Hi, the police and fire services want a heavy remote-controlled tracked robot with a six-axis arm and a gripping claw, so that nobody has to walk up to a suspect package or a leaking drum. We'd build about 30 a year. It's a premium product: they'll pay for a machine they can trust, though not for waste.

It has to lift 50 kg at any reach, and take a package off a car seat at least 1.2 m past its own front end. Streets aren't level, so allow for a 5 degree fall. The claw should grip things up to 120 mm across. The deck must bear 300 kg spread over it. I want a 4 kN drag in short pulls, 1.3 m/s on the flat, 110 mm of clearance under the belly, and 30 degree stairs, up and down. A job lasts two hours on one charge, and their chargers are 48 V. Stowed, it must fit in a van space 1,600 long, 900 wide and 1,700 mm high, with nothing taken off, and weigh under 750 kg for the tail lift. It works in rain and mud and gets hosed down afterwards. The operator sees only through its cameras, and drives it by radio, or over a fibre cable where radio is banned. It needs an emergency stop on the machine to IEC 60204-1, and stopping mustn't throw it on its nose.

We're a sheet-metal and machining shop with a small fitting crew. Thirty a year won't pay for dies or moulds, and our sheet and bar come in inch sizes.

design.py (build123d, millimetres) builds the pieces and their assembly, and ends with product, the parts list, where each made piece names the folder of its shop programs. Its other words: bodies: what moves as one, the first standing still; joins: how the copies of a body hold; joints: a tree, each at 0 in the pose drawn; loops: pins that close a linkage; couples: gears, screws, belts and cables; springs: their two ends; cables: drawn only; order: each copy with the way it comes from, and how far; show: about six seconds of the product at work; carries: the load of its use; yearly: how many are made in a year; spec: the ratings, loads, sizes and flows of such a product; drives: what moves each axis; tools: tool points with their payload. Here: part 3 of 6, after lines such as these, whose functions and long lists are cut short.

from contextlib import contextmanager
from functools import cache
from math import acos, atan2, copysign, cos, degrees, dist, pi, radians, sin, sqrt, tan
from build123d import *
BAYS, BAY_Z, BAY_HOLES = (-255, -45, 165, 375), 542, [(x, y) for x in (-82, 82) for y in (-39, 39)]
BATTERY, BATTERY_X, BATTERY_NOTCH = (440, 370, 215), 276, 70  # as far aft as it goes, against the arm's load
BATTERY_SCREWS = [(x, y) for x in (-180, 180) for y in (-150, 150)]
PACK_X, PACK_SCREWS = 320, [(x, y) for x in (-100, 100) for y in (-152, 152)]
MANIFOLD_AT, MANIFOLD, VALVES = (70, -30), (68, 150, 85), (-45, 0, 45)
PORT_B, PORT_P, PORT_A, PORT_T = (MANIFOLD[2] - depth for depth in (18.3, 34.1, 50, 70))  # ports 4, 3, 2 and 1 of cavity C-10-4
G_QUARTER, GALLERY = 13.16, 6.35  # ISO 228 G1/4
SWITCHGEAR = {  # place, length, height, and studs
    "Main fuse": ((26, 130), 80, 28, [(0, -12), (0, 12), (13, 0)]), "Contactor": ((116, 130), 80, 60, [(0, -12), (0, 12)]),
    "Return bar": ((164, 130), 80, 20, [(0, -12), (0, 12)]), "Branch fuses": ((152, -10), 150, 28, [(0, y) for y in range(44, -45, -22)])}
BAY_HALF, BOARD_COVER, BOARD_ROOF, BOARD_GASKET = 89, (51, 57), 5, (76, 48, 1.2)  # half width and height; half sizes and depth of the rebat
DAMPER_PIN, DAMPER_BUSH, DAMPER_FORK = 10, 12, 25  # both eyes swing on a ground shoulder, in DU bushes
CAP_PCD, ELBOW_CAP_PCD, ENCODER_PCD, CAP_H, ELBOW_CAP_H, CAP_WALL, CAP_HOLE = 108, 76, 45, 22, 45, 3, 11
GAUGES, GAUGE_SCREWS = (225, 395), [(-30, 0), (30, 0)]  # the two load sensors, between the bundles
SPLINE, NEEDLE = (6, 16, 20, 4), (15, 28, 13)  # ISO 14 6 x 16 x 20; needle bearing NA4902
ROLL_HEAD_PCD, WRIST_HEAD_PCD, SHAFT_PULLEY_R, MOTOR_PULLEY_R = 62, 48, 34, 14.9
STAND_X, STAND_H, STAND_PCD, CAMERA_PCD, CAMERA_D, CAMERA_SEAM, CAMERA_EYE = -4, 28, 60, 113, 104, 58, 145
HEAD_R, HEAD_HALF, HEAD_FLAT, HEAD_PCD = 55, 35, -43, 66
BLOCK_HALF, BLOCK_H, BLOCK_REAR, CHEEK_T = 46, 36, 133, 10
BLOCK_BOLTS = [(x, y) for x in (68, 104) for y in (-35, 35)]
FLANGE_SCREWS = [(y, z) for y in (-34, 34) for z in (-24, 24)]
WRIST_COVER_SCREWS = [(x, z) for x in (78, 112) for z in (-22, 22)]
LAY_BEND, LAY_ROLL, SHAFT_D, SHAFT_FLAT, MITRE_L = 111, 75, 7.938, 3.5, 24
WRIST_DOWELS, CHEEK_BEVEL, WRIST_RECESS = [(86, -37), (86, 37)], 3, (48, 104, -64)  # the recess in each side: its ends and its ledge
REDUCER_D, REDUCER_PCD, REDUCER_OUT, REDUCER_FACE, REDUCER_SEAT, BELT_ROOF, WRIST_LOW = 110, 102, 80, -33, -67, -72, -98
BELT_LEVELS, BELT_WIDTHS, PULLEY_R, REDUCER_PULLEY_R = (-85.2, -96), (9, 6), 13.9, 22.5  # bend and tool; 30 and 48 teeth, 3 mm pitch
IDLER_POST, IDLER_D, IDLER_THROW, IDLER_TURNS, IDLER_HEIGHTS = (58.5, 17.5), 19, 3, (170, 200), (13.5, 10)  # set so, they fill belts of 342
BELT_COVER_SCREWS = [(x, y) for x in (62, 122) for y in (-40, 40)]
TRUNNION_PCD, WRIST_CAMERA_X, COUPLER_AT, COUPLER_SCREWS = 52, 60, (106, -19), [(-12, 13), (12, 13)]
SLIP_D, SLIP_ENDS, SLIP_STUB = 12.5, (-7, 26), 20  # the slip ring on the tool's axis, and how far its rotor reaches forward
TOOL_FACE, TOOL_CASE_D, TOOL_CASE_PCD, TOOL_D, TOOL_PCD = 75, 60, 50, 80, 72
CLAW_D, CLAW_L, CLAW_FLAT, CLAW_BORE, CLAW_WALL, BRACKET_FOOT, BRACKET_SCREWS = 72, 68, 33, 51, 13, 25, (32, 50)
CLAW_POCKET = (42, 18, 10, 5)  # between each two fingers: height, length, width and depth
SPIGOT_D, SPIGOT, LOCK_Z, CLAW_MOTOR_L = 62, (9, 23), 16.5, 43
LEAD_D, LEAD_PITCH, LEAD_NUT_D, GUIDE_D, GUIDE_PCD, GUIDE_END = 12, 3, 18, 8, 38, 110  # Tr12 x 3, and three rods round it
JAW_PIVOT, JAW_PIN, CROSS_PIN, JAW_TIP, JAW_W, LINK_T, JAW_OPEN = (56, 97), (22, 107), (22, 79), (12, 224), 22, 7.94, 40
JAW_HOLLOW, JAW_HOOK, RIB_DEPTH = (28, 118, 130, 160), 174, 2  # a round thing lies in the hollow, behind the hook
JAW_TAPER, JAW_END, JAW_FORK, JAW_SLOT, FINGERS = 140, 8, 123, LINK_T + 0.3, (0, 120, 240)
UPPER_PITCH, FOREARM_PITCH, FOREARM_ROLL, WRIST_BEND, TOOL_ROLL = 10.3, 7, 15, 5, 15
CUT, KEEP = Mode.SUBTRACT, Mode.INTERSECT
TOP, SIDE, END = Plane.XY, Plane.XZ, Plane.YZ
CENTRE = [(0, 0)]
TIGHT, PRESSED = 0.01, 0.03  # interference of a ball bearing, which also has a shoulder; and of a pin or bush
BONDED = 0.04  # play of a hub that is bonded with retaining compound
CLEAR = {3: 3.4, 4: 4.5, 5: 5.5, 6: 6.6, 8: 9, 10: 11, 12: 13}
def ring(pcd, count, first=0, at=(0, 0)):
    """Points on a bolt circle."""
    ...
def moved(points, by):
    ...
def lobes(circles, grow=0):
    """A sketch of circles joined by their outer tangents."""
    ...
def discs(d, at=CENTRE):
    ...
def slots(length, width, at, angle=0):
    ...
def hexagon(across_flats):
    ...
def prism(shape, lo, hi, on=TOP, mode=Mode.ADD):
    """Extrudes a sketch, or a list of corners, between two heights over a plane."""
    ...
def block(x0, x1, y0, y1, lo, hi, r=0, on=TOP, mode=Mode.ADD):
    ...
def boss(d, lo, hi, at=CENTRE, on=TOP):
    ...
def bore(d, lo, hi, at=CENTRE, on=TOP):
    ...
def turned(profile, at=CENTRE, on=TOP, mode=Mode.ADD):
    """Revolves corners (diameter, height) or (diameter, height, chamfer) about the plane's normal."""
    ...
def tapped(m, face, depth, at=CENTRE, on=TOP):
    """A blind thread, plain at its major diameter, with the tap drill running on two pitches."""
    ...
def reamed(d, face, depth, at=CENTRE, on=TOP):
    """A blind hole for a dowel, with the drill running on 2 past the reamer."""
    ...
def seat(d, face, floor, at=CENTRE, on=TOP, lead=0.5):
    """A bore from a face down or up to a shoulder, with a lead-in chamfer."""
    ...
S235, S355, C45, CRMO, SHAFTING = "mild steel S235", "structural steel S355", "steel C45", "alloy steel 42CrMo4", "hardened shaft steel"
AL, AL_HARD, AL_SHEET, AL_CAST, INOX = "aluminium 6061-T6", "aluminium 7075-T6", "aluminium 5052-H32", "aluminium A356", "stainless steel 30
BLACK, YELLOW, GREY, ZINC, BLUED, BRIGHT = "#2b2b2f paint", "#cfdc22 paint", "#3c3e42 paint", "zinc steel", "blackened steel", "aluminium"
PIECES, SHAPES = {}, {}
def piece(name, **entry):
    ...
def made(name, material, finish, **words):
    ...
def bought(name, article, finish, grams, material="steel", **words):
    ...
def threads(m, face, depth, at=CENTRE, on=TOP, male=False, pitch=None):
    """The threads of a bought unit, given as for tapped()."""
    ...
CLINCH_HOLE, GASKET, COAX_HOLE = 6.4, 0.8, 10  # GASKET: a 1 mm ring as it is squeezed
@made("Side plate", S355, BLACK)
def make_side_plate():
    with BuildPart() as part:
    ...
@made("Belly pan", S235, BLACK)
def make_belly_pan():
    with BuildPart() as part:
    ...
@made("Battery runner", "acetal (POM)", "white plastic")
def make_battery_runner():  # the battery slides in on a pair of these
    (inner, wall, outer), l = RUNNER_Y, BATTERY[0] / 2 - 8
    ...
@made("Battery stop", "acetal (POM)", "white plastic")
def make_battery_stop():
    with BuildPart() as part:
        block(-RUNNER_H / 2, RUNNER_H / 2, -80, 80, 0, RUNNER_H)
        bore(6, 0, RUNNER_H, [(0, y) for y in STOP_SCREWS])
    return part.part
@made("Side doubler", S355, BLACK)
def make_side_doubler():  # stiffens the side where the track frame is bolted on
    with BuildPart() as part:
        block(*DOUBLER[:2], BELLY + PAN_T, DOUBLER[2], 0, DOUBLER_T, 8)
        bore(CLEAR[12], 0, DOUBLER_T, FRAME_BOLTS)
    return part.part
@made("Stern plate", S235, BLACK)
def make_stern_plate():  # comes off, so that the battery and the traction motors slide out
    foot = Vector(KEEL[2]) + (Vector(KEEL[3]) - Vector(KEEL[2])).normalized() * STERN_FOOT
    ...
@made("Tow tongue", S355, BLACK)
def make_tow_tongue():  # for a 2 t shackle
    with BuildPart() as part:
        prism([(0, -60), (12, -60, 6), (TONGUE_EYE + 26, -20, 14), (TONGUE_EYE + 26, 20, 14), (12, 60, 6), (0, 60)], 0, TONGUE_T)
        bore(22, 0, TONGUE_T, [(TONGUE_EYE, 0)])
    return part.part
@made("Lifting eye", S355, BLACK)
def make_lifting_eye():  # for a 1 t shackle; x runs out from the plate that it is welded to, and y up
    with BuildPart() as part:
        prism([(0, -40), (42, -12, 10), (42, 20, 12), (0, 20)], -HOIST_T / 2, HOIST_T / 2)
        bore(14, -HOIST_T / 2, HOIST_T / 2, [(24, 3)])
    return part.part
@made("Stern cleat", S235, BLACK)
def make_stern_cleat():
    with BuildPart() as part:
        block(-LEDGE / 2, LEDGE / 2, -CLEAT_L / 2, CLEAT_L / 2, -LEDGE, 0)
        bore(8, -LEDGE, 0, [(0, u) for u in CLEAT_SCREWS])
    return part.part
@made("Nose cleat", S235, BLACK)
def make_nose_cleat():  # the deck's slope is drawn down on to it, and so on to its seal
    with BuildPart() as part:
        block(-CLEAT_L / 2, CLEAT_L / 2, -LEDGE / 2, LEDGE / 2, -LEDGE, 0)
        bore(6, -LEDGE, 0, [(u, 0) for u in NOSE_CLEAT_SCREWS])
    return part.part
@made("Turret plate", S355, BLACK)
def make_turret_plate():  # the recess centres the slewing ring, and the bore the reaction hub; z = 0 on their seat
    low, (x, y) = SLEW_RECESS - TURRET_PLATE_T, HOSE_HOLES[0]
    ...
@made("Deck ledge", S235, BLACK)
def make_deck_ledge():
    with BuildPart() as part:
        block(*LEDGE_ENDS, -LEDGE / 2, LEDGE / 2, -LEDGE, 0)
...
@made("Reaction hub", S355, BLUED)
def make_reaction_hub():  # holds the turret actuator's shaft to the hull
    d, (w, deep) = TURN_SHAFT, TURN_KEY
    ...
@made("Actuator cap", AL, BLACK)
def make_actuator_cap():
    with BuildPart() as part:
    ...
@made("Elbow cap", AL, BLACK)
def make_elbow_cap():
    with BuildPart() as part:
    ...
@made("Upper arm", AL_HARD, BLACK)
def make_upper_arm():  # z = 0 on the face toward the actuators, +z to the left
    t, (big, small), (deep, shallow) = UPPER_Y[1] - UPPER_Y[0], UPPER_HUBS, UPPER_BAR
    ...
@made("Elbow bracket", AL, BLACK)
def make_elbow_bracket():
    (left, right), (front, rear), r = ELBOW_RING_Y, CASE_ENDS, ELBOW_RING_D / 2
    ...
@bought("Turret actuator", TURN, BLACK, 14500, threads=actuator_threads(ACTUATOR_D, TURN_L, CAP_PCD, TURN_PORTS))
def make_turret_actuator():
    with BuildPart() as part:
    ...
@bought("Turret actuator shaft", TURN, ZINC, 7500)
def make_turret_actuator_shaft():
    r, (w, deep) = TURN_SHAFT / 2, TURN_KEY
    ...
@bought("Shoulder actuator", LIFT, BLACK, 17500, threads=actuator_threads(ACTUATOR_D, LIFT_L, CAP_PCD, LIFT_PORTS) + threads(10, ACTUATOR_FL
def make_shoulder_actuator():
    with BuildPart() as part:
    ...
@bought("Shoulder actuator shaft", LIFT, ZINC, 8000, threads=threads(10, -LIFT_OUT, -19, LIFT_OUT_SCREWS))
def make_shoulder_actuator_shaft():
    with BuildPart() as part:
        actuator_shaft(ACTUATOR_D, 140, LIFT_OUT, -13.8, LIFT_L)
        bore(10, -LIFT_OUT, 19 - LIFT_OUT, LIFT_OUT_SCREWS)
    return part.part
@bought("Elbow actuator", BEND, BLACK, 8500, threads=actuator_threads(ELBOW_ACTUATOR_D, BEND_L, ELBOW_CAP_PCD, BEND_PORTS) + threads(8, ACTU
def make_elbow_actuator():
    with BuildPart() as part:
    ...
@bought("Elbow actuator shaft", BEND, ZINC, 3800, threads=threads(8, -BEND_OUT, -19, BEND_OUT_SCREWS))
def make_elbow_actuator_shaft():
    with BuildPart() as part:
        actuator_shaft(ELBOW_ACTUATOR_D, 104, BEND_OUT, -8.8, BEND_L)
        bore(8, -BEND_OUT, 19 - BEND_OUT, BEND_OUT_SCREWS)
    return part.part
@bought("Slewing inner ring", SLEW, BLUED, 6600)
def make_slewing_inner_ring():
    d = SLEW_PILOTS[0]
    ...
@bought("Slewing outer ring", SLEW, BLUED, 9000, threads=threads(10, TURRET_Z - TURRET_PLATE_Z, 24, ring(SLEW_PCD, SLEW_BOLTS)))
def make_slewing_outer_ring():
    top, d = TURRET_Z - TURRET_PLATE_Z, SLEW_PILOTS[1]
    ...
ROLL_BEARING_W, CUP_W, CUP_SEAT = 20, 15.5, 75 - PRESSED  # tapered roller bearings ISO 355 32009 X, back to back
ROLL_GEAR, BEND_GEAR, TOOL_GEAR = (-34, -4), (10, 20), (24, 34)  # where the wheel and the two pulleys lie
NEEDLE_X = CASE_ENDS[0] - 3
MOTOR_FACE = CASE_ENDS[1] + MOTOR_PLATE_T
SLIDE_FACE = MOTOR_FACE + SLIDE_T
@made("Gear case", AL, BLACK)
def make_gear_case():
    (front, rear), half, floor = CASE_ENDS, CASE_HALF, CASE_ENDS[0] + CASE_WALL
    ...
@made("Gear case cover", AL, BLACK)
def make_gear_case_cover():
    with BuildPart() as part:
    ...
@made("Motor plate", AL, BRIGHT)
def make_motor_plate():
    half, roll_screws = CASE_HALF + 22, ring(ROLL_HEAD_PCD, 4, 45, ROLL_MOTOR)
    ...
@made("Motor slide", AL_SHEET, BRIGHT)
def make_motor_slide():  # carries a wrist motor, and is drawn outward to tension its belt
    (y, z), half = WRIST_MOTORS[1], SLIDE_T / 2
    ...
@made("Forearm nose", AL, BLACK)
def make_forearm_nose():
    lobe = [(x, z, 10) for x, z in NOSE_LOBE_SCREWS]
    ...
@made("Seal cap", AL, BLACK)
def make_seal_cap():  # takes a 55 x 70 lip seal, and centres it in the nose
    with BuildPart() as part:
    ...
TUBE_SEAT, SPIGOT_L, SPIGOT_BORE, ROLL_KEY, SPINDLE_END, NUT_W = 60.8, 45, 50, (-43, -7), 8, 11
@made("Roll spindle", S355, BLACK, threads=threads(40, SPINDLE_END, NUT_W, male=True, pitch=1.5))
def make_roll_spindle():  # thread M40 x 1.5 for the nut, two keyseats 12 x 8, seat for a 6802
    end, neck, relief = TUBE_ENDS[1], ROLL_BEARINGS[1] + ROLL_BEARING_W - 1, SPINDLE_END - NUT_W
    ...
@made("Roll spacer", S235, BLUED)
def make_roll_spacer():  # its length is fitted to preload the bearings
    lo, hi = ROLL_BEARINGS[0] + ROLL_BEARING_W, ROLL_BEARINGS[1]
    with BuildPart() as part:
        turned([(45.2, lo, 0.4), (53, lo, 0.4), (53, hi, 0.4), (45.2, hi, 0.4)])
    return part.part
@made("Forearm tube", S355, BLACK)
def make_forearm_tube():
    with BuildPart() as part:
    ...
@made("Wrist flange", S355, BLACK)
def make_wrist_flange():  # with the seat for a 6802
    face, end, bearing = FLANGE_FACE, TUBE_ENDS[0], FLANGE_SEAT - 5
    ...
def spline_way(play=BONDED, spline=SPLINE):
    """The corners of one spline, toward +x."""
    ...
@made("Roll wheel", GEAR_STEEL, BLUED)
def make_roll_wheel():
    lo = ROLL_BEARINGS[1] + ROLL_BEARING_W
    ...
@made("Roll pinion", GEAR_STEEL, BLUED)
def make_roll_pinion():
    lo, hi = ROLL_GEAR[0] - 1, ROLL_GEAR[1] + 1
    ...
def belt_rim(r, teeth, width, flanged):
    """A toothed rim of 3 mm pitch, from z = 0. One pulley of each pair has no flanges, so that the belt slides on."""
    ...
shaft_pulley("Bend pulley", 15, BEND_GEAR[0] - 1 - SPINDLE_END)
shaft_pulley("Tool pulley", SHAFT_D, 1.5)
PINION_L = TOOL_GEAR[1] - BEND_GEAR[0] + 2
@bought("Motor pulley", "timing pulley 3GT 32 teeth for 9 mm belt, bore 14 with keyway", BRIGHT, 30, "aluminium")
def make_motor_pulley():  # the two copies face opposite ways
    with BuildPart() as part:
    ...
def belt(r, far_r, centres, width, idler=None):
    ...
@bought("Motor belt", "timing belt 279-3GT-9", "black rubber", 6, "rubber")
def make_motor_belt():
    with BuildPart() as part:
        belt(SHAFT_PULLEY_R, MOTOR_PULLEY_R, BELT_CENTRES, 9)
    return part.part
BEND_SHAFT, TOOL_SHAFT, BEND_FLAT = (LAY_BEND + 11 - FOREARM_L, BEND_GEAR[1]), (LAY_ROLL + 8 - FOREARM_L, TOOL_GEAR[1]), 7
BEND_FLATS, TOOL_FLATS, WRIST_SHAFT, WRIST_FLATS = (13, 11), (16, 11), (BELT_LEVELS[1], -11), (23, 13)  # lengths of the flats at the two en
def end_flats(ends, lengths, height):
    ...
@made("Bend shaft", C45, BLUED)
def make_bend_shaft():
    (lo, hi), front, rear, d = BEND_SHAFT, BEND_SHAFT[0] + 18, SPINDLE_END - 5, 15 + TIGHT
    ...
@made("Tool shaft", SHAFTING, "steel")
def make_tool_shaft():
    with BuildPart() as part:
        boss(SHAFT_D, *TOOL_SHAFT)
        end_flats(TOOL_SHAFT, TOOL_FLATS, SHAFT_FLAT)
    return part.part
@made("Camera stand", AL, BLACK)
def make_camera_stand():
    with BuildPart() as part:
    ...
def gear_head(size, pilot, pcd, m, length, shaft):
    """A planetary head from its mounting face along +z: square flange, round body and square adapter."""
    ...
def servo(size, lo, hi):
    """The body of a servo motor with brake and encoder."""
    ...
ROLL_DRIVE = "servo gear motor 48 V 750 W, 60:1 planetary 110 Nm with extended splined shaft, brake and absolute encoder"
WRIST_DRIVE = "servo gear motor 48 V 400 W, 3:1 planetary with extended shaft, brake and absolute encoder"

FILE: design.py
@bought("Roll gear head", ROLL_DRIVE, BRIGHT, 2100, threads=threads(6, 0, -12, ring(ROLL_HEAD_PCD, 4, 45)))
def make_roll_gear_head():
    with BuildPart() as part:
        gear_head(74, 40, ROLL_HEAD_PCD, 6, 108, 22)
    return part.part


@bought("Roll motor", ROLL_DRIVE, BLACK, 3300)
def make_roll_motor():
    with BuildPart() as part:
        servo(72, 108, 246)
        block(-12, 12, -48, -35, 200, 228, 3)
    return part.part


@bought("Roll motor shaft", ROLL_DRIVE, "steel", 400)
def make_roll_motor_shaft():
    shoulder, end, tip = ROLL_GEAR[1] + 1 - MOTOR_FACE, ROLL_GEAR[0] - 1 - MOTOR_FACE, NEEDLE_X + 0.5 - MOTOR_FACE
    with BuildPart() as part:
        turned([(0, 29.9), (22, 29.9), (22, shoulder), (SPLINE[1], shoulder), (SPLINE[1], end, 0.3), (NEEDLE[0], end), (NEEDLE[0], tip, 0.5), (0, tip)])
        for k in range(SPLINE[0]):
            prism(spline_way(0), end + 0.5, shoulder, TOP.rotated((0, 0, 360 * k / SPLINE[0])))
    return part.part


@bought("Wrist gear head", WRIST_DRIVE, BRIGHT, 900, threads=threads(5, 0, -12, ring(WRIST_HEAD_PCD, 4, 45)))
def make_wrist_gear_head():
    with BuildPart() as part:
        gear_head(60, 32, WRIST_HEAD_PCD, 5, 82, 17)
    return part.part


@bought("Wrist motor", WRIST_DRIVE, BLACK, 1900)
def make_wrist_motor():
    with BuildPart() as part:
        servo(60, 82, 236)
        for z in (112, 146):
            block(-11, 11, 29, 46, z, z + 24, 3)
    return part.part


@bought("Wrist motor shaft", WRIST_DRIVE, "steel", 150)
def make_wrist_motor_shaft():
    shoulder = TOOL_GEAR[1] + 1 - SLIDE_FACE
    with BuildPart() as part:
        turned([(0, 29.9), (17, 29.9), (17, shoulder), (14, shoulder), (14, shoulder - PINION_L, 0.5), (0, shoulder - PINION_L)])
        block(0, 9, -2.49, 2.49, shoulder - PINION_L + 3, shoulder - 3)
    return part.part


PTZ = "zoom camera on a pan-tilt servo head 24 V 15 W IP66"


@bought("Camera base", PTZ, GREY, 900, "aluminium")
def make_camera_base():
    with BuildPart() as part:
        turned([(0, 0), (124, 0), (124, 4, 1), (CAMERA_D - 1, 4), (CAMERA_D, CAMERA_SEAM, 1), (40.1, CAMERA_SEAM), (40.1, 30), (0, 30)])
        bore(CLEAR[4], 0, 4, ring(CAMERA_PCD, 4, 45))
    return part.part


@bought("Camera yoke", PTZ, GREY, 700, "aluminium")
def make_camera_yoke():
    r = CAMERA_D / 2
    with BuildPart() as part:
        turned([(0, 30.1), (40, 30.1), (40, CAMERA_SEAM + 0.5), (CAMERA_D, CAMERA_SEAM + 0.5, 1), (CAMERA_D, CAMERA_EYE), (0, CAMERA_EYE)])
        with Locations((0, 0, CAMERA_EYE)):
            Sphere(r, arc_size1=0)
        bore(2 * r + 1, -29, 29, [(0, CAMERA_EYE)], END)
        bore(16.1, -40, 40, [(0, CAMERA_EYE)], END)
    return part.part


@bought("Camera head", PTZ, BLACK, 600, "aluminium")
def make_camera_head():
    r = CAMERA_D / 2 - 0.2
    with BuildPart() as part:
        Sphere(r, rotation=(0, 90, 0))
        block(-28.8, 28.8, -r, r, -r, r, mode=KEEP)
        boss(16, -39.9, 39.9, on=END)
        turned([(0, 41), (36, 41), (46, r), (0, r)], [(0, -4)], SIDE, CUT)  # lens
        bore(11, 36, r, [(-9, 29), (9, 29)], SIDE)  # infrared lamps
    return part.part


# ======================================================================= Wrist

HEAD_SCREWS = [p for p in ring(HEAD_PCD, 8) if p[0] > 1 - HEAD_PCD / 2]
REDUCER_SCREWS, TOOL_CASE_SCREWS = ring(REDUCER_PCD, 12), ring(TOOL_CASE_PCD, 8, 22.5)
WRIST_R, IDLERS = REDUCER_D / 2 + 4, [ring(2 * IDLER_THROW, 1, turn, IDLER_POST)[0] for turn in IDLER_TURNS]
HEAD_FLOOR = -MITRE_L - 1.2


def wrist_outline(r):
    return lobes([(0, 0, r), (BLOCK_REAR - 9, 9 - BLOCK_HALF - 3, 9), (BLOCK_REAR - 9, BLOCK_HALF + 3 - 9, 9)])


@made("Wrist block", AL, BLACK)
def make_wrist_block():
    with BuildPart() as part:
        block(42, BLOCK_REAR, -BLOCK_HALF, BLOCK_HALF, -BLOCK_H, BLOCK_H)
        bore(2 * HEAD_R + 3, -BLOCK_H, BLOCK_H)
        seat(40, BLOCK_REAR, 62, on=END)
        bore(34, -BLOCK_H, 0, [(LAY_BEND, 0)])
        bore(24, -BLOCK_H, 0, [(LAY_ROLL, 0)])
        bore(22, -BLOCK_HALF, BLOCK_HALF, [(88, 0)], SIDE)  # greasing windows
        bore(CLEAR[6], -BLOCK_H, BLOCK_H, BLOCK_BOLTS)
        for s in (-1, 1):
            reamed(6 - PRESSED, s * BLOCK_H, s * 8, WRIST_DOWELS)
        tapped(6, BLOCK_REAR, 12, FLANGE_SCREWS, END)
        for s in (-1, 1):
            tapped(4, s * BLOCK_HALF, s * 8, WRIST_COVER_SCREWS, SIDE)
    return part.part


@made("Wrist cover", AL, BLACK)
def make_wrist_cover():
    with BuildPart() as part:
        block(68, 122, -31, 31, 0, 6.35, 5)
        bore(CLEAR[4], 0, 6.35, WRIST_COVER_SCREWS)
    return part.part


@made("Wrist case", AL, BLACK)
def make_wrist_case():
    with BuildPart() as part:
        prism(wrist_outline(WRIST_R), WRIST_LOW, -BLOCK_H)
        for s in (-1, 1):
            block(*WRIST_RECESS[:2], s * BLOCK_HALF, s * (WRIST_R + 20), WRIST_RECESS[2], -BLOCK_H, 9, mode=CUT)
        seat(REDUCER_D, -BLOCK_H, REDUCER_SEAT)
        for room in (discs(REDUCER_D + 1), lobes([(0, 0, 28), (LAY_BEND, 0, 19)]), discs(IDLER_D + 2 * IDLER_THROW + 2, [IDLER_POST])):
            prism(room, WRIST_LOW, BELT_ROOF, mode=CUT)
        tapped(4, BELT_ROOF, -13, [IDLER_POST])
        reamed(6.03, -BLOCK_H, 9, WRIST_DOWELS)
        bore(36, BELT_ROOF, REDUCER_SEAT)
        bore(CLEAR[4], BELT_ROOF, REDUCER_SEAT, REDUCER_SCREWS)
        bore(12.7 - TIGHT, BELT_ROOF, -BLOCK_H, [(LAY_BEND, 0), (LAY_ROLL, 0)])
        tapped(6, -BLOCK_H, 23, BLOCK_BOLTS)
        tapped(4, WRIST_LOW, -10, BELT_COVER_SCREWS)
    return part.part


@made("Belt cover", AL_SHEET, BLACK)
def make_belt_cover():
    with BuildPart() as part:
        prism(wrist_outline(WRIST_R), WRIST_LOW - 3.04, WRIST_LOW)
        bore(CLEAR[4], WRIST_LOW - 3.04, WRIST_LOW, BELT_COVER_SCREWS)
    return part.part


@made("Wrist cheek", AL, BLACK)
def make_wrist_cheek():
    top = BLOCK_H + CHEEK_T
    with BuildPart() as part:
        prism(wrist_outline(HEAD_R), BLOCK_H, top)
        chamfer(part.faces().sort_by(Axis.Z)[-1].edges(), CHEEK_BEVEL)
        seat(25.05, top, BLOCK_H)
        bore(6.03, BLOCK_H, top, WRIST_DOWELS)
        bore(4, BLOCK_H, top, moved(COUPLER_SCREWS, COUPLER_AT))
        bore(4, BLOCK_H, top, ring(TRUNNION_PCD, 8, 22.5))
        bore(CLEAR[6], BLOCK_H, top, BLOCK_BOLTS)
        bore(11, top - 2, top, BLOCK_BOLTS)
        bore(8, BLOCK_H, top, [(WRIST_CAMERA_X, 0)])
    return part.part


@made("Wrist trunnion", AL_HARD, BLACK)
def make_wrist_trunnion():
    top = BLOCK_H + CHEEK_T
    with BuildPart() as part:
        turned([(SLIP_D + 0.1, HEAD_HALF - 7, 0.5), (25 + TIGHT, HEAD_HALF - 7, 0.5), (25 + TIGHT, top), (66, top), (66, top + 4, 1.5), (SLIP_D + 0.1, top + 4, 0.5)])
        bore(CLEAR[4], top, top + 4, ring(TRUNNION_PCD, 8, 22.5))
    return part.part


@made("Wrist head", AL, BLACK)
def make_wrist_head():
    with BuildPart() as part:
        boss(2 * HEAD_R, -HEAD_HALF, HEAD_HALF)
        block(-HEAD_R, HEAD_FLAT, -HEAD_R, HEAD_R, -HEAD_HALF, HEAD_HALF, mode=CUT)
        seat(37 - TIGHT, HEAD_HALF, HEAD_HALF - 7)  # 6805
        bore(34, HEAD_FLOOR, HEAD_HALF)
        bore(REDUCER_OUT + 0.03, -HEAD_HALF, REDUCER_FACE)  # centres the head on its reducer
        bore(12.7 - TIGHT, -HEAD_HALF, 0)
        seat(35, HEAD_FLAT, -4, on=END)
        bore(SLIP_D + 0.1, 0, SLIP_ENDS[1], on=END)
        bore(CLEAR[6], -HEAD_HALF, HEAD_HALF, HEAD_SCREWS)
        bore(11, HEAD_HALF - 10, HEAD_HALF, HEAD_SCREWS)
        tapped(4, HEAD_FLAT, -9, TOOL_CASE_SCREWS, END)
    return part.part


@made("Wrist shaft", SHAFTING, "steel")
def make_wrist_shaft():
    with BuildPart() as part:
        boss(SHAFT_D, *WRIST_SHAFT)
        end_flats(WRIST_SHAFT, WRIST_FLATS, SHAFT_FLAT)
    return part.part


BEND_REDUCER = "strain wave reducer size 25, 100:1, 110 x 34, 140 Nm average, 204 Nm peak, hollow input, crossed-roller bearing for 258 Nm"
TOOL_REDUCER = "strain wave reducer size 17, 50:1, 80 x 32, 34 Nm average, 44 Nm peak, hollow input, crossed-roller bearing for 124 Nm"


@bought("Bend reducer", BEND_REDUCER, "steel", 950, threads=threads(4, REDUCER_SEAT, -10, REDUCER_SCREWS))
def make_bend_reducer():
    d = REDUCER_D - 0.05
    with BuildPart() as part:
        turned([(15.2, REDUCER_SEAT), (d, REDUCER_SEAT, 0.5), (d, -BLOCK_H - 1), (REDUCER_OUT + 0.2, -BLOCK_H - 1), (REDUCER_OUT + 0.2, -49.2), (15.2, -49.2)])
        bore(4, REDUCER_SEAT, REDUCER_SEAT + 10, REDUCER_SCREWS)
    return part.part


@bought("Bend reducer output", BEND_REDUCER, "steel", 450, threads=threads(6, REDUCER_FACE, 13, HEAD_SCREWS))
def make_bend_reducer_output():
    with BuildPart() as part:
        turned([(15.2, -49), (REDUCER_OUT, -49), (REDUCER_OUT, REDUCER_FACE, 0.5), (15.2, REDUCER_FACE)])
        bore(6, REDUCER_FACE - 13, REDUCER_FACE, HEAD_SCREWS)
    return part.part


@bought("Bend reducer input", BEND_REDUCER, "steel", 35)
def make_bend_reducer_input():
    with BuildPart() as part:
        turned([(10, BELT_LEVELS[0]), (15, BELT_LEVELS[0]), (15, -38), (10, -38)])
        block(BEND_FLAT, 10, -10, 10, BELT_LEVELS[0], BELT_LEVELS[0] + BELT_WIDTHS[0] + 3, mode=CUT)
    return part.part


TOOL_CASE, TOOL_RING, TOOL_SCREWS = (-HEAD_FLAT, TOOL_FACE - 3.2), TOOL_FACE - 15, ring(TOOL_PCD, 12)

@bought("Tool reducer", TOOL_REDUCER, BLUED, 330)
def make_tool_reducer():  # z runs forward from the wrist's centre
    lo, hi = TOOL_CASE
    with BuildPart() as part:
        turned([(15.2, lo - 3), (34.95, lo - 3, 0.5), (34.95, lo), (TOOL_CASE_D, lo), (TOOL_CASE_D, hi, 0.5), (15.2, hi)])
        bore(CLEAR[4], lo, hi, TOOL_CASE_SCREWS)
        bore(7.6, hi - 6, hi, TOOL_CASE_SCREWS)
    return part.part


@bought("Tool reducer output", TOOL_REDUCER, BLUED, 250, threads=threads(3, TOOL_FACE, 8, TOOL_SCREWS))
def make_tool_reducer_output():  # the bearing's outer ring; the case's screws go in through its web
    inner, web = TOOL_CASE_D + 0.2, TOOL_CASE[1] + 0.2
    with BuildPart() as part:
        turned([(inner, TOOL_RING), (TOOL_D, TOOL_RING, 0.5), (TOOL_D, TOOL_FACE, 0.5), (15.2, TOOL_FACE), (15.2, web), (inner, web)])
        bore(3, TOOL_FACE - 8, TOOL_FACE, TOOL_SCREWS)
        bore(7.6, web, TOOL_FACE, ring(TOOL_CASE_PCD, 8, 22.5 - TOOL_ROLL))
    return part.part


@bought("Tool reducer input", TOOL_REDUCER, "steel", 45)
def make_tool_reducer_input():
    with BuildPart() as part:
        turned([(10, 11), (15, 11), (15, TOOL_FACE - 3), (10, TOOL_FACE - 3)])
        block(BEND_FLAT, 10, -10, 10, 11, MITRE_L, mode=CUT)
    return part.part


def d_bore(d, flat, lo, hi):
    with BuildSketch() as shape:
        Circle((d + BONDED) / 2)
        with Locations((flat + BONDED / 2 + d, 0)):
            Rectangle(2 * d, 2 * d, mode=CUT)
    prism(shape.sketch, lo, hi, mode=CUT)


def mitre(module, d, flat, teeth=20):
    """A mitre gear with its apex at the origin and its hub along +z; one tooth is centred on +x."""
    cone, small = module * teeth / sqrt(2), 0.72
    at = lambda length, rise: (sqrt(2) * (length + rise), (length - rise) / sqrt(2))
    tip, heel = at(cone, module), at(cone, -1.7 * module)
    front = max(at(small * cone, -1.7 * small * module)[1], 0)
    turned([(0, front), at(small * cone, -1.7 * small * module), at(small * cone, small * module), tip, heel, (d + 7, heel[1]), (d + 7, MITRE_L - 1), (d + 2.2, MITRE_L - 1), (d + 2.2, MITRE_L), (0, MITRE_L)])
    gap = [(-1.25, 0.42), (-0.6, 0.62), (0, 0.85), (0.55, 1.1), (1.2, 1.48)]  # height and half width, in modules
    section = [Vector(at(cone, h * module)[0] / 2, s * w * module, at(cone, h * module)[1]) for s in (1, -1) for h, w in gap[::s]]
    cutter = Solid.make_loft([Wire.make_polygon([p * f for p in section]) for f in (0.6, 1.05)], ruled=True)
    add([cutter.rotate(Axis.Z, 360 * (k + 0.5) / teeth) for k in range(teeth)], mode=CUT)
    d_bore(d, flat, 0, MITRE_L)


@bought("Hollow shaft mitre", "hardened mitre gear m1.5 z20, D-bore 15", "steel", 35)
def make_hollow_shaft_mitre():
    with BuildPart() as part:
        mitre(1.5, 15, BEND_FLAT)
    return part.part


@bought("Large mitre", "hardened mitre gear m1.5 z20, D-bore 7.94", "steel", 35)
def make_large_mitre():
    with BuildPart() as part:
        mitre(1.5, SHAFT_D, SHAFT_FLAT)
    return part.part


@bought("Small mitre", "hardened mitre gear m1 z20, D-bore 7.94", "steel", 20)
def make_small_mitre():
    with BuildPart() as part:
        mitre(1, SHAFT_D, SHAFT_FLAT)
    return part.part


def wrist_pulley(name, r, width, d, flat, flanged):
    """A pulley with a flat in its bore."""
    teeth = round(2 * pi * (r + 0.4) / 3)

    @bought(name, f"{'flanged' if flanged else 'plain'} timing pulley 3GT {teeth} teeth for {width} mm belt, D-bore {d:.2f}", BRIGHT, round(r * r * width / 80), "aluminium")
    def make():
        with BuildPart() as part:
            belt_rim(r, teeth, width + 3, flanged)
            d_bore(d, flat, 0, width + 3)
        return part.part


wrist_pulley("Bend lay pulley", PULLEY_R, BELT_WIDTHS[0], SHAFT_D, SHAFT_FLAT, False)
wrist_pulley("Reducer pulley", REDUCER_PULLEY_R, BELT_WIDTHS[0], 15, BEND_FLAT, True)
wrist_pulley("Lay pulley", PULLEY_R, BELT_WIDTHS[1], SHAFT_D, SHAFT_FLAT, False)
wrist_pulley("Upright pulley", PULLEY_R, BELT_WIDTHS[1], SHAFT_D, SHAFT_FLAT, True)


def idler(name, width, height):
    @bought(name, f"eccentric belt idler {IDLER_D} for {width} mm belt, throw {IDLER_THROW}, with ball bearing", "steel", 14)
    def make():
        with BuildPart() as part:
            boss(13, -height, 0, [(IDLER_THROW, 0)])
            boss(IDLER_D, -width - 3.5, -2, [(IDLER_THROW, 0)])
            bore(4.2, -height, 0)
        return part.part


idler("Bend idler", BELT_WIDTHS[0], IDLER_HEIGHTS[0])
idler("Tool idler", BELT_WIDTHS[1], IDLER_HEIGHTS[1])


@bought("Bend belt", "timing belt 342-3GT-9", "black rubber", 9, "rubber")
def make_bend_belt():  # pulls 90 N at the rated torque
    with BuildPart() as part:
        belt(REDUCER_PULLEY_R, PULLEY_R, LAY_BEND, BELT_WIDTHS[0], IDLERS[0])
    return part.part


@bought("Tool belt", "timing belt 243-3GT-6", "black rubber", 5, "rubber")
def make_tool_belt():
    with BuildPart() as part:
        belt(PULLEY_R, PULLEY_R, LAY_ROLL, BELT_WIDTHS[1], IDLERS[1])
    return part.part


TOOL_SLIP, BEND_SLIP = (f"capsule slip ring {SLIP_D}, 12 ways of 2 A, 240 V, {kind}" for kind in ("with side outlet", "IP65, with flange and hollow driver"))
TRUNNION_TOP = BLOCK_H + CHEEK_T + 4


@bought("Tool slip ring", TOOL_SLIP, "black plastic", 10, "PBT")
def make_tool_slip_ring():  # its tail is bonded into the head's rear wall
    with BuildPart() as part:
        turned([(6.1, SLIP_ENDS[0]), (SLIP_D, SLIP_ENDS[0], 0.5), (SLIP_D, SLIP_ENDS[1], 0.5), (0, SLIP_ENDS[1]), (0, -1), (6.1, -1)], on=END)
        boss(6, 4, 13)
    return part.part


@bought("Tool slip ring rotor", TOOL_SLIP, "black plastic", 2, "PBT")
def make_tool_slip_ring_rotor():  # the claw socket's tube pushes on to it
    with BuildPart() as part:
        turned([(0, -SLIP_STUB), (6 + PRESSED, -SLIP_STUB, 0.5), (6 + PRESSED, -1.1), (0, -1.1)], on=END)
    return part.part


@bought("Bend slip ring", BEND_SLIP, "black plastic", 9, "PBT")
def make_bend_slip_ring():  # in the trunnion
    low, top = HEAD_HALF - 7, TRUNNION_TOP
    with BuildPart() as part:
        turned([(9.1, low), (SLIP_D, low, 0.5), (SLIP_D, top), (17, top), (17, top + 1.5, 0.5), (0, top + 1.5), (0, low + 8), (9.1, low + 8)])
    return part.part


@bought("Bend slip ring rotor", BEND_SLIP, "black plastic", 2, "PBT")
def make_bend_slip_ring_rotor():  # it pushes on to the other ring's outlet, and so turns with the head
    low = HEAD_HALF - 7
    with BuildPart() as part:
        turned([(6 - PRESSED, 7, 0.5), (9, 7), (9, low + 7.9), (0, low + 7.9), (0, low), (6 - PRESSED, low)])
    return part.part


@bought("Cable coupler", "push-pull cable coupler 15, 8 poles with crimp contacts, 125 V 5 A, IP67, with foot", "black plastic", 25, "PBT")
def make_cable_coupler():  # the lead from the slip rings ends here
    with BuildPart() as part:
        block(-17, 17, -7, 19, 0, 3, 3)
        boss(15, -22, 22, [(0, 9)], END)
        bore(CLEAR[4], 0, 3, COUPLER_SCREWS)
    return part.part


# ======================================================================= Claw; z runs forward from the tool face

CLAW_SCREWS, GUIDES, CLAW_ROOF = ring(42, 3), ring(GUIDE_PCD, 3, 60), CLAW_L - CLAW_WALL
THRUST_SEAT, CLAW_MOTOR_END = CLAW_ROOF + 7, CLAW_ROOF - CLAW_MOTOR_L
radial = lambda angle: Plane((0, 0, 0), x_dir=(0, 0, 1), z_dir=(cos(radians(angle)), sin(radians(angle)), 0))


@made("Tool coupling", AL_HARD, BRIGHT)
def make_tool_coupling():
    with BuildPart() as part:
        turned([(9, -2), (15.15, -2, 0.3), (15.15, 0), (TOOL_D, 0, 0.5), (TOOL_D, 5, 0.5), (65.5, 5), (65.5, SPIGOT[0]), (SPIGOT_D - 0.04, SPIGOT[0]), (SPIGOT_D - 0.04, SPIGOT[1], 1),
                (CLAW_BORE, SPIGOT[1]), (CLAW_BORE, 7), (9, 7)])
        bore(CLEAR[3], 0, 5, TOOL_SCREWS)
        for angle in FINGERS:
            bore(6, 24, SPIGOT_D / 2, [(LOCK_Z, 0)], radial(angle + 60))
    return part.part


@made("Claw body", AL_HARD, BRIGHT)
def make_claw_body():
    with BuildPart() as part:
        turned([(SPIGOT_D, SPIGOT[0], 0.5), (CLAW_D, SPIGOT[0], 1), (CLAW_D, CLAW_L, 1), (14, CLAW_L), (14, THRUST_SEAT), (26.2, THRUST_SEAT), (26.2, CLAW_ROOF), (CLAW_BORE, CLAW_ROOF),
                (CLAW_BORE, SPIGOT[1] + 0.5), (SPIGOT_D, SPIGOT[1] + 0.5)])
        bore(CLEAR[4], CLAW_ROOF, CLAW_L, CLAW_SCREWS)
        bore(8, CLAW_L - 4, CLAW_L, CLAW_SCREWS)
        bore(GUIDE_D - PRESSED, CLAW_ROOF, CLAW_L, GUIDES)
        for angle in FINGERS:
            block(BRACKET_FOOT - 1, CLAW_L, -20, 20, CLAW_FLAT, CLAW_D, 0, radial(angle), CUT)
            bore(6, 24, CLAW_FLAT, [(z, 0) for z in BRACKET_SCREWS], radial(angle))
            prism(slots(*CLAW_POCKET[1:3], [(CLAW_POCKET[0], 0)]), CLAW_D / 2 - CLAW_POCKET[3], CLAW_D, radial(angle + 60), CUT)
            bore(CLEAR[6], 24, CLAW_D, [(LOCK_Z, 0)], radial(angle + 60))
            turned([(0, CLAW_D / 2), (13.4, CLAW_D / 2), (0, CLAW_D / 2 - 6.7)], [(LOCK_Z, 0)], radial(angle + 60), CUT)
    return part.part


@made("Finger bracket", AL_HARD, BRIGHT)
def make_finger_bracket():
    (r, z), low, high = JAW_PIVOT, CLAW_FLAT, CLAW_FLAT + 14
    with BuildPart() as part:
        prism([(low, BRACKET_FOOT), (high, BRACKET_FOOT, 1), (high, 60, 12), (r + 11, z + 4, 9), (r - 6, z + 12, 9), (low, CLAW_L + 2, 8)], -10, 10, SIDE)
        for s in (-1, 1):
            block(low - 5, r + 20, z - 20, z + 20, s * LINK_T / 2, s * 10, 0, SIDE, CUT)
        bore(6.03, -10, 10, [JAW_PIVOT], SIDE)
        bore(CLEAR[6], low, high, [(0, h) for h in BRACKET_SCREWS], END)
        bore(11, high - 7, high, [(0, h) for h in BRACKET_SCREWS], END)
    return part.part


@made("Jaw", AL_HARD, BRIGHT)
def make_jaw():
    (r, z), (inner, tip), w, slot = JAW_PIVOT, JAW_TIP, JAW_W / 2, JAW_SLOT / 2
    deep, start, low, high = JAW_HOLLOW
    hollow = [(inner, JAW_HOOK, 1), (deep, high, 12), (deep, low, 12), (inner, start, 4)]
    with BuildPart() as part:
        prism([(r + 11, z - 10, 8), (r + 13, z + 12, 12), (inner + 6, tip, 2), (inner, tip, 1), *hollow, (inner, z + 2, 6), (r - 14, z - 2, 12), (r - 8, z - 10, 4)], -w, w, SIDE)
        prism([(-w, 0), (w, 0), (w, JAW_TAPER), (JAW_END / 2, tip), (-JAW_END / 2, tip), (-w, JAW_TAPER)], 0, 80, END, KEEP)
        block(-slot, slot, 60, JAW_FORK, 0, 80, 0, END, CUT)
        bore(6 - PRESSED, -w, w, [JAW_PIVOT, JAW_PIN], SIDE)
        bore(8, -w, w, [(inner - 4 + RIB_DEPTH, tip - 10 - 8 * k) for k in range(5)], SIDE)  # grip ribs
    return part.part


LINK_L = dist(JAW_PIN, CROSS_PIN)


@made("Jaw link", INOX, "stainless steel")
def make_jaw_link():
    with BuildPart() as part:
        prism(slots(LINK_L + 13, 13, [(LINK_L / 2, 0)]), -LINK_T / 2, LINK_T / 2)
        bore(6.03, -LINK_T / 2, LINK_T / 2, [(0, 0), (LINK_L, 0)])
    return part.part


CROSS_W, CROSS_LOW, CROSS_HIGH = 17, CROSS_PIN[1] - 7, CROSS_PIN[1] + 7


@made("Crosshead", AL_HARD, BRIGHT)
def make_crosshead():
    r, slot, w = CROSS_PIN[0], LINK_T / 2 + 0.15, CROSS_W / 2
    lobe = 7
    side = GUIDE_PCD / 4 + lobe  # a triangle round the three guide rods, with a fork on each side
    arm = [(side, -side * sqrt(3), lobe), (side, -w, 2.45), (r + 7, -w, 1), (r + 7, -slot), (r - 9, -slot, 3.5), (r - 9, slot, 3.5), (r + 7, slot), (r + 7, w, 1), (side, w, 2.45)]
    turn = lambda c, a: (c[0] * cos(a) - c[1] * sin(a), c[0] * sin(a) + c[1] * cos(a), *c[2:])
    with BuildPart() as part:
        prism([turn(c, radians(angle)) for angle in FINGERS for c in arm], CROSS_LOW, CROSS_HIGH)
        seat(LEAD_NUT_D - PRESSED, CROSS_HIGH, CROSS_LOW)
        bore(GUIDE_D + 2, CROSS_LOW, CROSS_HIGH, GUIDES)
        for angle in FINGERS:
            bore(6 - PRESSED, -w, w, [CROSS_PIN], SIDE.rotated((0, 0, angle)))
    return part.part


CLAW_DRIVE = "flat servo gear motor 48 V 70 W with encoder, 50:1 strain wave size 14, 4.8 Nm, 12 Nm peak, splined hub 6 x 11 x 14"
LEAD_SCREW = "lead screw Tr12 x 3 with collar, splined end and flanged bronze nut"
LEAD_SPLINE, LEAD_COLLAR = (6, 11, 14, 3), THRUST_SEAT - 4  # ISO 14 6 x 11 x 14: 36 MPa on its flanks at the motor's 12 Nm


def lead_spline(play, lo, mode=Mode.ADD):
    prism(discs(LEAD_SPLINE[1] + play), lo, CLAW_ROOF, mode=mode)
    for k in range(LEAD_SPLINE[0]):
        prism(spline_way(play, LEAD_SPLINE), lo, CLAW_ROOF, TOP.rotated((0, 0, 360 * k / LEAD_SPLINE[0])), mode)


@bought("Claw motor", CLAW_DRIVE, BLACK, 340, threads=threads(4, CLAW_ROOF, 8, CLAW_SCREWS))
def make_claw_motor():  # the recess at its back is its plug
    rear = CLAW_MOTOR_END
    with BuildPart() as part:
        turned([(0, rear + 4), (12.1, rear + 4), (12.1, rear), (50, rear, 1), (50, CLAW_ROOF), (21.2, CLAW_ROOF), (21.2, CLAW_ROOF - 12), (0, CLAW_ROOF - 12)])
        bore(4, CLAW_ROOF - 8, CLAW_ROOF, CLAW_SCREWS)
    return part.part


@bought("Claw motor output", CLAW_DRIVE, "steel", 20)
def make_claw_motor_output():
    with BuildPart() as part:
        boss(21, CLAW_ROOF - 11.8, CLAW_ROOF)
        lead_spline(BONDED, CLAW_ROOF - 10.5, CUT)
    return part.part


@bought("Lead screw", LEAD_SCREW, "steel", 60)
def make_lead_screw():  # its collar takes the grip's pull on a needle thrust bearing
    with BuildPart() as part:
        turned([(0, CLAW_ROOF), (24, CLAW_ROOF), (24, LEAD_COLLAR), (LEAD_D, LEAD_COLLAR), (LEAD_D, GUIDE_END + 2, 1), (0, GUIDE_END + 2)])
        lead_spline(0, CLAW_ROOF - 10)
    return part.part


@bought("Lead nut", LEAD_SCREW, "bronze", 22, "bronze")
def make_lead_nut():
    with BuildPart() as part:
        turned([(LEAD_D + 0.1, CROSS_LOW), (LEAD_NUT_D, CROSS_LOW, 0.5), (LEAD_NUT_D, CROSS_HIGH), (22, CROSS_HIGH), (22, CROSS_HIGH + 3), (LEAD_D + 0.1, CROSS_HIGH + 3)])
    return part.part


@bought("Claw socket", "keyed push-on socket, 8 poles, on a knurled cable tube 6 x 9 x 68", "black plastic", 8, "PA6")
def make_claw_socket():  # the claw's motor plugs on as the claw is pushed home; the tube keeps the lead off the hollow input
    with BuildPart() as part:
        turned([(6, -61), (9 + PRESSED, -61, 0.5), (9 + PRESSED, 7), (16, 7), (16, 10), (12, 10), (12, CLAW_MOTOR_END + 4, 0.5), (6, CLAW_MOTOR_END + 4)])
    return part.part


# ======================================================================= Standard parts and bought units

# Cap screws and bolts are class 10.9 with black zinc flake, the others A2. Each screw without a lock nut is set with medium threadlocker.
CAP, BUTTON, SUNK, HEX, GRUB = "ISO4762", "ISO7380", "ISO10642", "ISO4017", "ISO4026"
SCREW_NAMES = {CAP: "Cap screw", BUTTON: "Button screw", SUNK: "Countersunk screw", HEX: "Hexagon bolt", GRUB: "Set screw"}
CAP_HEAD, BUTTON_HEAD = {3: 5.5, 4: 7, 5: 8.5, 6: 10, 8: 13, 10: 16, 12: 18}, {4: 7.6, 5: 9.5, 6: 10.5}
CAP_KEY, SPANNER = {3: 2.5, 4: 3, 5: 4, 6: 5, 8: 6, 10: 8, 12: 10}, {8: 13, 10: 16, 12: 18}
WASHERS = {5: (5.3, 1), 8: (8.4, 1.6), 10: (10.5, 2), 12: (13, 2.5)}  # bore and thickness

def standard(name, article, features, **words):
    """Enters a standard part the first time that it is used, and gives its name."""
    def make():
        with BuildPart() as part:
            features()
        return part.part
    if name not in PIECES:
        piece(name, bought=article, **words)(make)
    return name


def screw(kind, m, length):
    def features():
        tip, d, h = [(0, -length), (m, -length, 0.4)], BUTTON_HEAD.get(m), 0.55 * m
        head, top = {CAP: lambda: ([(m, 0), (CAP_HEAD[m], 0), (CAP_HEAD[m], m, 0.08 * m), (0, m)], m),
                     BUTTON: lambda: ([(m, 0), (d, 0), (d, 0.15 * h), (0.8 * d, 0.6 * h), (0.45 * d, h), (0, h)], h),
                     SUNK: lambda: ([(m, -0.62 * m), (2.24 * m, 0), (0, 0)], 0)}.get(kind, lambda: ([(m, 0), (0, 0)], 0))()
        turned(tip + head)
        if kind == HEX:
            prism(hexagon(SPANNER[m]), 0, 0.625 * m)
        else:
            prism(hexagon(CAP_KEY[m] if kind == CAP else 0.55 * m), top - 0.45 * m, top, mode=CUT)
    return standard(f"{SCREW_NAMES[kind]} M{m}x{length}", f"{kind} M{m}x{length}", features, finish="stainless steel" if kind in (BUTTON, SUNK) else BLUED)


def lock_nut(m):
    def features():
        thread, height = {8: (6.8, 9.2), 10: (8.4, 11.4), 12: (10.8, 14.4)}[m]
        prism(hexagon(SPANNER[m]), 0, thread)
        boss(0.9 * SPANNER[m], thread, height)
        bore(m, 0, height)
    return standard(f"Lock nut M{m}", f"ISO7040 M{m}", features)


def washer(m):
    return standard(f"Washer M{m}", f"ISO7089 M{m}", lambda: turned([(WASHERS[m][0], 0), (2 * m, 0), (2 * m, WASHERS[m][1]), (WASHERS[m][0], WASHERS[m][1])]))


def thin_nut(m, across=18, pitch=None):
    def features():
        prism(hexagon(across), 0, 6)
        bore(m, 0, 6)
    if pitch:
        return standard(f"Panel nut M{m}", f"panel nut M{m} x {pitch}", features, finish=ZINC, material="steel", threads=threads(m, 6, 6, pitch=pitch))
    return standard(f"Thin nut M{m}", f"ISO4035 M{m}", features)


def sleeve(name, article, d, outside, length, finish="steel", material="steel", **words):
    return standard(name, article, lambda: turned([(d, 0), (outside, 0), (outside, length), (d, length)]), finish=finish, material=material, **words)


def lip_seal(name, d, outside):
    """It is drawn as it is sold: the lip is smaller than the shaft, and the rim larger than the bore."""
    return sleeve(name, f"double lip seal {d} x {outside} x 8", d - 1, outside + 0.3, 8, "black rubber", "rubber NBR")


def bearing(number, d, outside, width, article=None):
    """The outer and the inner ring, standing on z = 0."""
    split, article = d + 0.32 * (outside - d), article or f"BEARING {number}"
    return (standard(f"Bearing {number} outer ring", article, lambda: turned([(split + 0.1, 0), (outside, 0, 0.3), (outside, width, 0.3), (split + 0.1, width)]), finish="steel"),
            standard(f"Bearing {number} inner ring", article, lambda: turned([(d, 0), (split, 0), (split, width), (d, width)]), finish="steel"))


def tapered_bearing():
    """The cup, and the cone with its rollers, whose back stands on z = 0."""
    article, top, low = f"tapered roller bearing 32009 X 45 x 75 x {ROLL_BEARING_W}", ROLL_BEARING_W, ROLL_BEARING_W - CUP_W
    return (standard("Bearing 32009 outer ring", article, lambda: turned([(69.1, low), (75, low, 0.3), (75, top, 0.3), (61.1, top)]), finish="steel"),
            standard("Bearing 32009 inner ring", article, lambda: turned([(45, 0), (60, 0), (69, low), (61.5, top - 1), (54, top - 1), (54, top), (45, top)]), finish="steel"))


def flanged_bearing():
    """z = 0 under the flange; the inner ring stands 0.4 proud of it."""
    article = "flanged ball bearing FRW1810 7.938 x 12.7 x 3.97"
    return (standard("Bearing FRW1810 outer ring", article, lambda: turned([(9.6, -3.2), (12.7, -3.2), (12.7, 0), (13.9, 0), (13.9, 0.8), (9.6, 0.8)]), finish="steel"),
            standard("Bearing FRW1810 inner ring", article, lambda: turned([(SHAFT_D, -3.6), (9.5, -3.6), (9.5, 1.2), (SHAFT_D, 1.2)]), finish="steel"))


def circlip(name, article, d, outside, t):
    def features():
        turned([(d, 0), (outside, 0), (outside, t), (d, t)])
        block(0, outside, -4, 4, 0, t, mode=CUT)
    return standard(name, article, features, finish=BLUED, material="spring steel", flexible=True)


def key(w, h, length):
    return standard(f"Key {w}x{h}x{length}", f"parallel key DIN 6885 A {w} x {h} x {length}", lambda: prism(slots(length, w, CENTRE, 90), 0, h, END), finish="steel", material="steel")


def shoulder_screw(name, d, length):
    """Its nut seats on the shoulder, and so pinches nothing."""
    m, thread, head, high, socket = {10: (8, 13.2, 16, 7, 5), 16: (12, 18.2, 24, 11, 8)}[d]

    def features():
        turned([(0, -length - thread), (m, -length - thread, 0.6), (m, -length), (d - 0.03, -length), (d - 0.03, 0), (head, 0), (head, high, 1), (0, high)])
        prism(hexagon(socket), 0.45 * high, high, mode=CUT)
    return standard(name, f"shoulder screw ISO 7379 {d} x {length:.0f}, class 12.9", features, finish=BLUED, material="steel", threads=threads(m, -length, thread, male=True))


def damper_bush():
    return sleeve("Damper bush", "plain bush DU 10 x 12 x 12", DAMPER_PIN + 0.02, DAMPER_BUSH + PRESSED, 12, "bronze", "bronze")


def clinch_nut():
    return standard("Clinch nut M5", "CLINCH M5", lambda: turned([(5, -0.9), (CLINCH_HOLE, -0.9), (CLINCH_HOLE, 0), (8.7, 0), (8.7, 2), (5, 2)]))


def dowel(length):
    return standard(f"Pin 6x{length}", f"ISO2338 6x{length}", lambda: turned([(0, 0), (6, 0, 0.5), (6, length, 0.5), (0, length)]))


def grommet(d, t):
    rim = d + (3 if d > 20 else 1.6)
    profile = [(d - 5, -1.5), (rim, -1.5), (rim, 0), (d, 0), (d, t), (d + 3, t), (d + 3, t + 1.5), (d - 5, t + 1.5)]
    return standard(f"Grommet {d}", f"open grommet {d} for {t} sheet", lambda: turned(profile), finish="black rubber", material="rubber")


@bought("Shaft bush", "flanged plain bush 7.97 x 10 x 12", "bronze", 3, "bronze")
def make_shaft_bush():
    with BuildPart() as part:
        turned([(7.97, -11), (10 + PRESSED, -11, 0.3), (10 + PRESSED, 0), (13, 0), (13, 1), (7.97, 1)])
    return part.part


@bought("Spindle nut", "self-locking slotted nut M40 x 1.5", BLUED, 100, threads=threads(40, NUT_W, NUT_W, pitch=1.5))
def make_spindle_nut():
    with BuildPart() as part:
        turned([(40, 0), (50, 0), (58, 2), (58, NUT_W), (40, NUT_W)])
        for k in range(4):
            block(26.5, 30, -3, 3, 0, NUT_W, 0, TOP.rotated((0, 0, 90 * k)), CUT)
    return part.part


@bought("Joint encoder", "absolute magnetic encoder 14 bit 24 V CANopen", GREY, 70, "aluminium")
def make_joint_encoder():
    with BuildPart() as part:
        turned([(0, 0), (54, 0), (54, 2), (36, 2), (36, 14, 1), (0, 14)])
        bore(CLEAR[3], 0, 2, ring(ENCODER_PCD, 2))
    return part.part


def g_stud():
    turned([(0, -11), (G_QUARTER, -11, 0.6), (G_QUARTER, 0), (0, 0)])


G_STUD = threads(G_QUARTER, 0, 11, male=True, pitch=1.337)


@bought("Hose fitting", "straight hose fitting G1/4 DN6 with captive ED seal, ISO 1179-2", ZINC, 55, threads=G_STUD)
def make_hose_fitting():
    with BuildPart() as part:
        g_stud()
        prism(hexagon(19), 0, 8)
        turned([(0, 8), (15, 8), (15, 30, 1), (0, 30)])
        bore(6, -11, 30)
    return part.part


@bought("Hose elbow", "swivel hose elbow G1/4 DN6 with captive ED seal, ISO 1179-2", ZINC, 85, threads=G_STUD)
def make_hose_elbow():
    with BuildPart() as part:
        g_stud()
        prism(hexagon(19), 0, 8)
        block(-8, 8, -8, 8, 8, 28, 2)
        boss(15, 8, 34, [(0, 19)], END)
        bore(6, -11, 22)
        bore(6, 0, 34, [(0, 19)], END)
    return part.part


@bought("Port plug", "screw plug G1/4 with captive ED seal, ISO 1179-2", ZINC, 18, threads=G_STUD)
def make_port_plug():
    with BuildPart() as part:
        g_stud()
        boss(18, 0, 3)
        prism(hexagon(6), -2, 3, mode=CUT)
    return part.part


@bought("Cartridge valve", "proportional 4/3 cartridge valve for cavity C-10-4, with O-rings and back-up rings, 25 MPa, 8 l/min, coils 24 V 20 W", BLACK, 780,
        threads=threads(CAVITY[1][0], -CAVITY[0][1], 12 - CAVITY[0][1], male=True, pitch=VALVE_PITCH))
def make_cartridge_valve():  # each of its three lands carries a seal
    (head, neck), (thread, _), *_ = CAVITY
    upper, middle, lower = (d - 0.05 for d, _ in CAVITY[3:])
    with BuildPart() as part:
        turned([(0, -62), (lower, -62, 0.5), (lower, -47), (middle, -47), (middle, -31), (upper, -31), (upper, -12), (thread, -12), (thread, -neck), (head - 0.05, 0.1 - neck), (head - 0.05, 0), (0, 0)])
        for port in (PORT_A, PORT_P, PORT_B):  # ring grooves
            turned([(d, port - MANIFOLD[2] + s * GALLERY / 2) for d, s in ((12, -1), (20, -1), (20, 1), (12, 1))], mode=CUT)
        bore(6, -62, PORT_B - MANIFOLD[2] + 3)  # centred, both work ports drain to the tank through its nose
        bore(5, -7, 7, [(0, port - MANIFOLD[2]) for port in (PORT_A, PORT_B)], END)
        prism(hexagon(27), 0, 10)
        turned([(0, 10), (38, 10, 1), (38, 54), (34, 54), (34, 57), (38, 57), (38, 101, 1), (18, 101), (18, 110, 1), (0, 110)])
    return part.part


@bought("Load sensor", "bolt-on strain transducer 250 um/m, 0.5 %, compensated for aluminium, 24 V CANopen with limit output, IP67", BLACK, 70, "aluminium")
def make_load_sensor():  # a pair reads the upper arm's bending, beyond the actuator's friction
    with BuildPart() as part:
        block(-38, 38, -8, 8, 0, 5, 3)
        block(-22, 22, -8, 8, 5, 20, 2)
        bore(CLEAR[6], 0, 5, GAUGE_SCREWS)
    return part.part


@bought("Tilt sensor", "two-axis inclinometer 24 V CANopen IP67", GREY, 120, "PBT")
def make_tilt_sensor():
    with BuildPart() as part:
        block(-20, 20, -31, 31, 0, 5, 5)
        block(-20, 20, -17, 17, 5, 22, 4)
        boss(14, 22, 32)
        bore(CLEAR[5], 0, 5, TILT_SCREWS)
    return part.part


HUB_PORTS = range(-55, 56, 22)


@bought("Sensor hub", "passive CAN and 24 V distributor with six M12 sockets and terminator, IP67", "#d9a520 plastic", 150, "PBT")
def make_sensor_hub():
    with BuildPart() as part:
        block(-79, 79, -15, 15, 0, 5, 5)
        block(-65, 65, -15, 15, 5, 22, 4)
        boss(14, 22, 32, [(x, 0) for x in HUB_PORTS])
        bore(CLEAR[5], 0, 5, HUB_SCREWS)
    return part.part


RELAY_PORTS, RELAY_H = range(-33, 34, 22), 70

@bought("Stop relay", "two-channel safety relay 24 V 6 A, with instant contacts and contacts delayed by 1.5 s, in an IP67 case with four M12 sockets", "#d9a520 plastic", 320, "PBT")
def make_stop_relay():
    with BuildPart() as part:
        block(-20, 20, -60, 60, 0, 5, 5)
        block(-20, 20, -45, 45, 5, RELAY_H - 10, 4)
        boss(14, RELAY_H - 10, RELAY_H, [(0, y) for y in RELAY_PORTS])
        bore(CLEAR[5], 0, 5, RELAY_SCREWS)
    return part.part


PACK_PORTS = [(-30, 192), (30, 192)]


@bought("Power pack", "hydraulic power pack 48 V 2.2 kW, 21 MPa, 5 l/min, with 10 l tank, filter, relief valve and oil, IP65", GREY, 39000, threads=threads(8, 0, -12, PACK_SCREWS))
def make_power_pack():
    with BuildPart() as part:
        block(-120, 120, -140, 140, 0, 170, 20)
        for x in (-100, 100):
            block(x - 14, x + 14, -164, 164, 0, 12, 5)
        block(-70, 70, -70, 70, 170, 215, 8)
        turned([(0, 215), (128, 215), (128, 360), (112, 360), (112, 385, 6), (0, 385)])
        turned([(0, 170), (56, 170), (56, 250, 5), (0, 250)], [(-80, -100)])  # return filter
        turned([(0, 170), (30, 170), (30, 190), (46, 190), (46, 208, 3), (0, 208)], [(80, -104)])  # filler and breather
        boss(17, -96, -70, PACK_PORTS, END)
        block(-25, 25, 60, 90, 300, 345, 4)  # terminal box
        bore(8, 0, 12, PACK_SCREWS)
    return part.part


@bought("Battery", "LiFePO4 battery 48 V 120 Ah in an IP67 steel case with a handle, with protection board, thermistors and fused charging port", "#28507a paint", 62000, threads=threads(8, 0, -14, BATTERY_SCREWS))
def make_battery():
    l, w, h = BATTERY
    with BuildPart() as part:
        block(-l / 2, l / 2, -w / 2, w / 2, 0, h, 10)
        block(l / 2 - BATTERY_NOTCH, l / 2, -30, 80, h - 75, h, mode=CUT)
        block(-15, 65, h - 60, h - 30, l / 2 - BATTERY_NOTCH, l / 2 - BATTERY_NOTCH + 16, 3, END)  # keyed socket for power and charging
        block(l / 2, l / 2 + 34, -70, 70, 118, 130, 8)  # handle
        block(l / 2, l / 2 + 24, -58, 58, 118, 130, mode=CUT)
        bore(8, 0, 14, BATTERY_SCREWS)
    return part.part


def switchgear(name, article, finish, grams):
    """A block with M8 studs, each under a rubber boot."""
    @bought(name, f"{article}, IP67 with its terminal boots", finish, grams, "PBT")
    def make():
        _, length, h, studs = SWITCHGEAR[name]
        with BuildPart() as part:
            block(-20, 20, -length / 2, length / 2, 0, 5, 5)
            block(-20, 20, 17 - length / 2, length / 2 - 17, 5, h, 8)
            boss(14, h, h + 12, studs)
            bore(CLEAR[5], 0, 5, [(0, 8 - length / 2), (0, length / 2 - 8)])
        return part.part


switchgear("Main fuse", "fuse holder 58 V with a 200 A fuse and a 15 A fused tap", "#c0281e plastic", 140)
switchgear("Branch fuses", "fuse block 58 V with one feed and four 80 A fuses", "#c0281e plastic", 280)
switchgear("Contactor", "DC contactor 48 V 200 A with precharge, coil 24 V 4 W", "black plastic", 450)
switchgear("Return bar", "insulated bus bar 250 A with two studs", "black plastic", 110)
MODULE_H, SOCKETS = 50, range(-60, 61, 24)


def bay_module(name, article, finish, grams):
    """A sealed unit with a base flange, cooling ribs and six keyed sockets."""
    @bought(name, article, finish, grams, "aluminium")
    def make():
        with BuildPart() as part:
            block(-BAY_HALF, BAY_HALF, -48, 48, 0, 4, 5)
            block(-74, 74, -45, 45, 4, MODULE_H, 4)
            for y in (-38, -28, 28, 38):
                block(-70, 70, y - 1.5, y + 1.5, MODULE_H, MODULE_H + 8)
            boss(22, MODULE_H, MODULE_H + 12, [(x, 0) for x in SOCKETS])
            bore(CLEAR[5], 0, 4, BAY_HOLES)
        return part.part


bay_module("Traction drive", "brushless motor drive 48 V 70 A, 140 A peak, CAN, with brake output", "#9a9da2 paint", 1500)
bay_module("Pump drive", "brushless motor drive 48 V 60 A, CAN", "#9a9da2 paint", 1400)
bay_module("Servo drive", "four-axis servo drive 48 V 20 A an axis, CAN, with brake outputs", "#3b6e46 paint", 1300)
bay_module("Converter", "DC/DC converter 48 V to 24 V 300 W, with fused outputs and remote switching of the whole and of the radio's output", BRIGHT, 1100)
bay_module("Radio", "two-aerial mesh radio 24 V 20 W, in one case with a two-port Ethernet-to-CAN gateway on a 24 V feed of its own", GREY, 900)
bay_module("Video encoder", "four-channel video encoder and Ethernet switch 24 V 10 W, with fused camera feeds", GREY, 700)


SOCKET_IN, SOCKET_OUT = 12, 14


@bought("Panel socket", "M12 panel socket IP67 with O-ring and a plug-ended pigtail", ZINC, 18, "brass", threads=threads(12, 0, SOCKET_IN, male=True, pitch=1))
def make_panel_socket():
    with BuildPart() as part:
        turned([(0, -SOCKET_IN), (12, -SOCKET_IN, 0.5), (12, 0), (17, 0), (17, 4, 0.5), (12, 4), (12, SOCKET_OUT, 0.5), (0, SOCKET_OUT)])
    return part.part
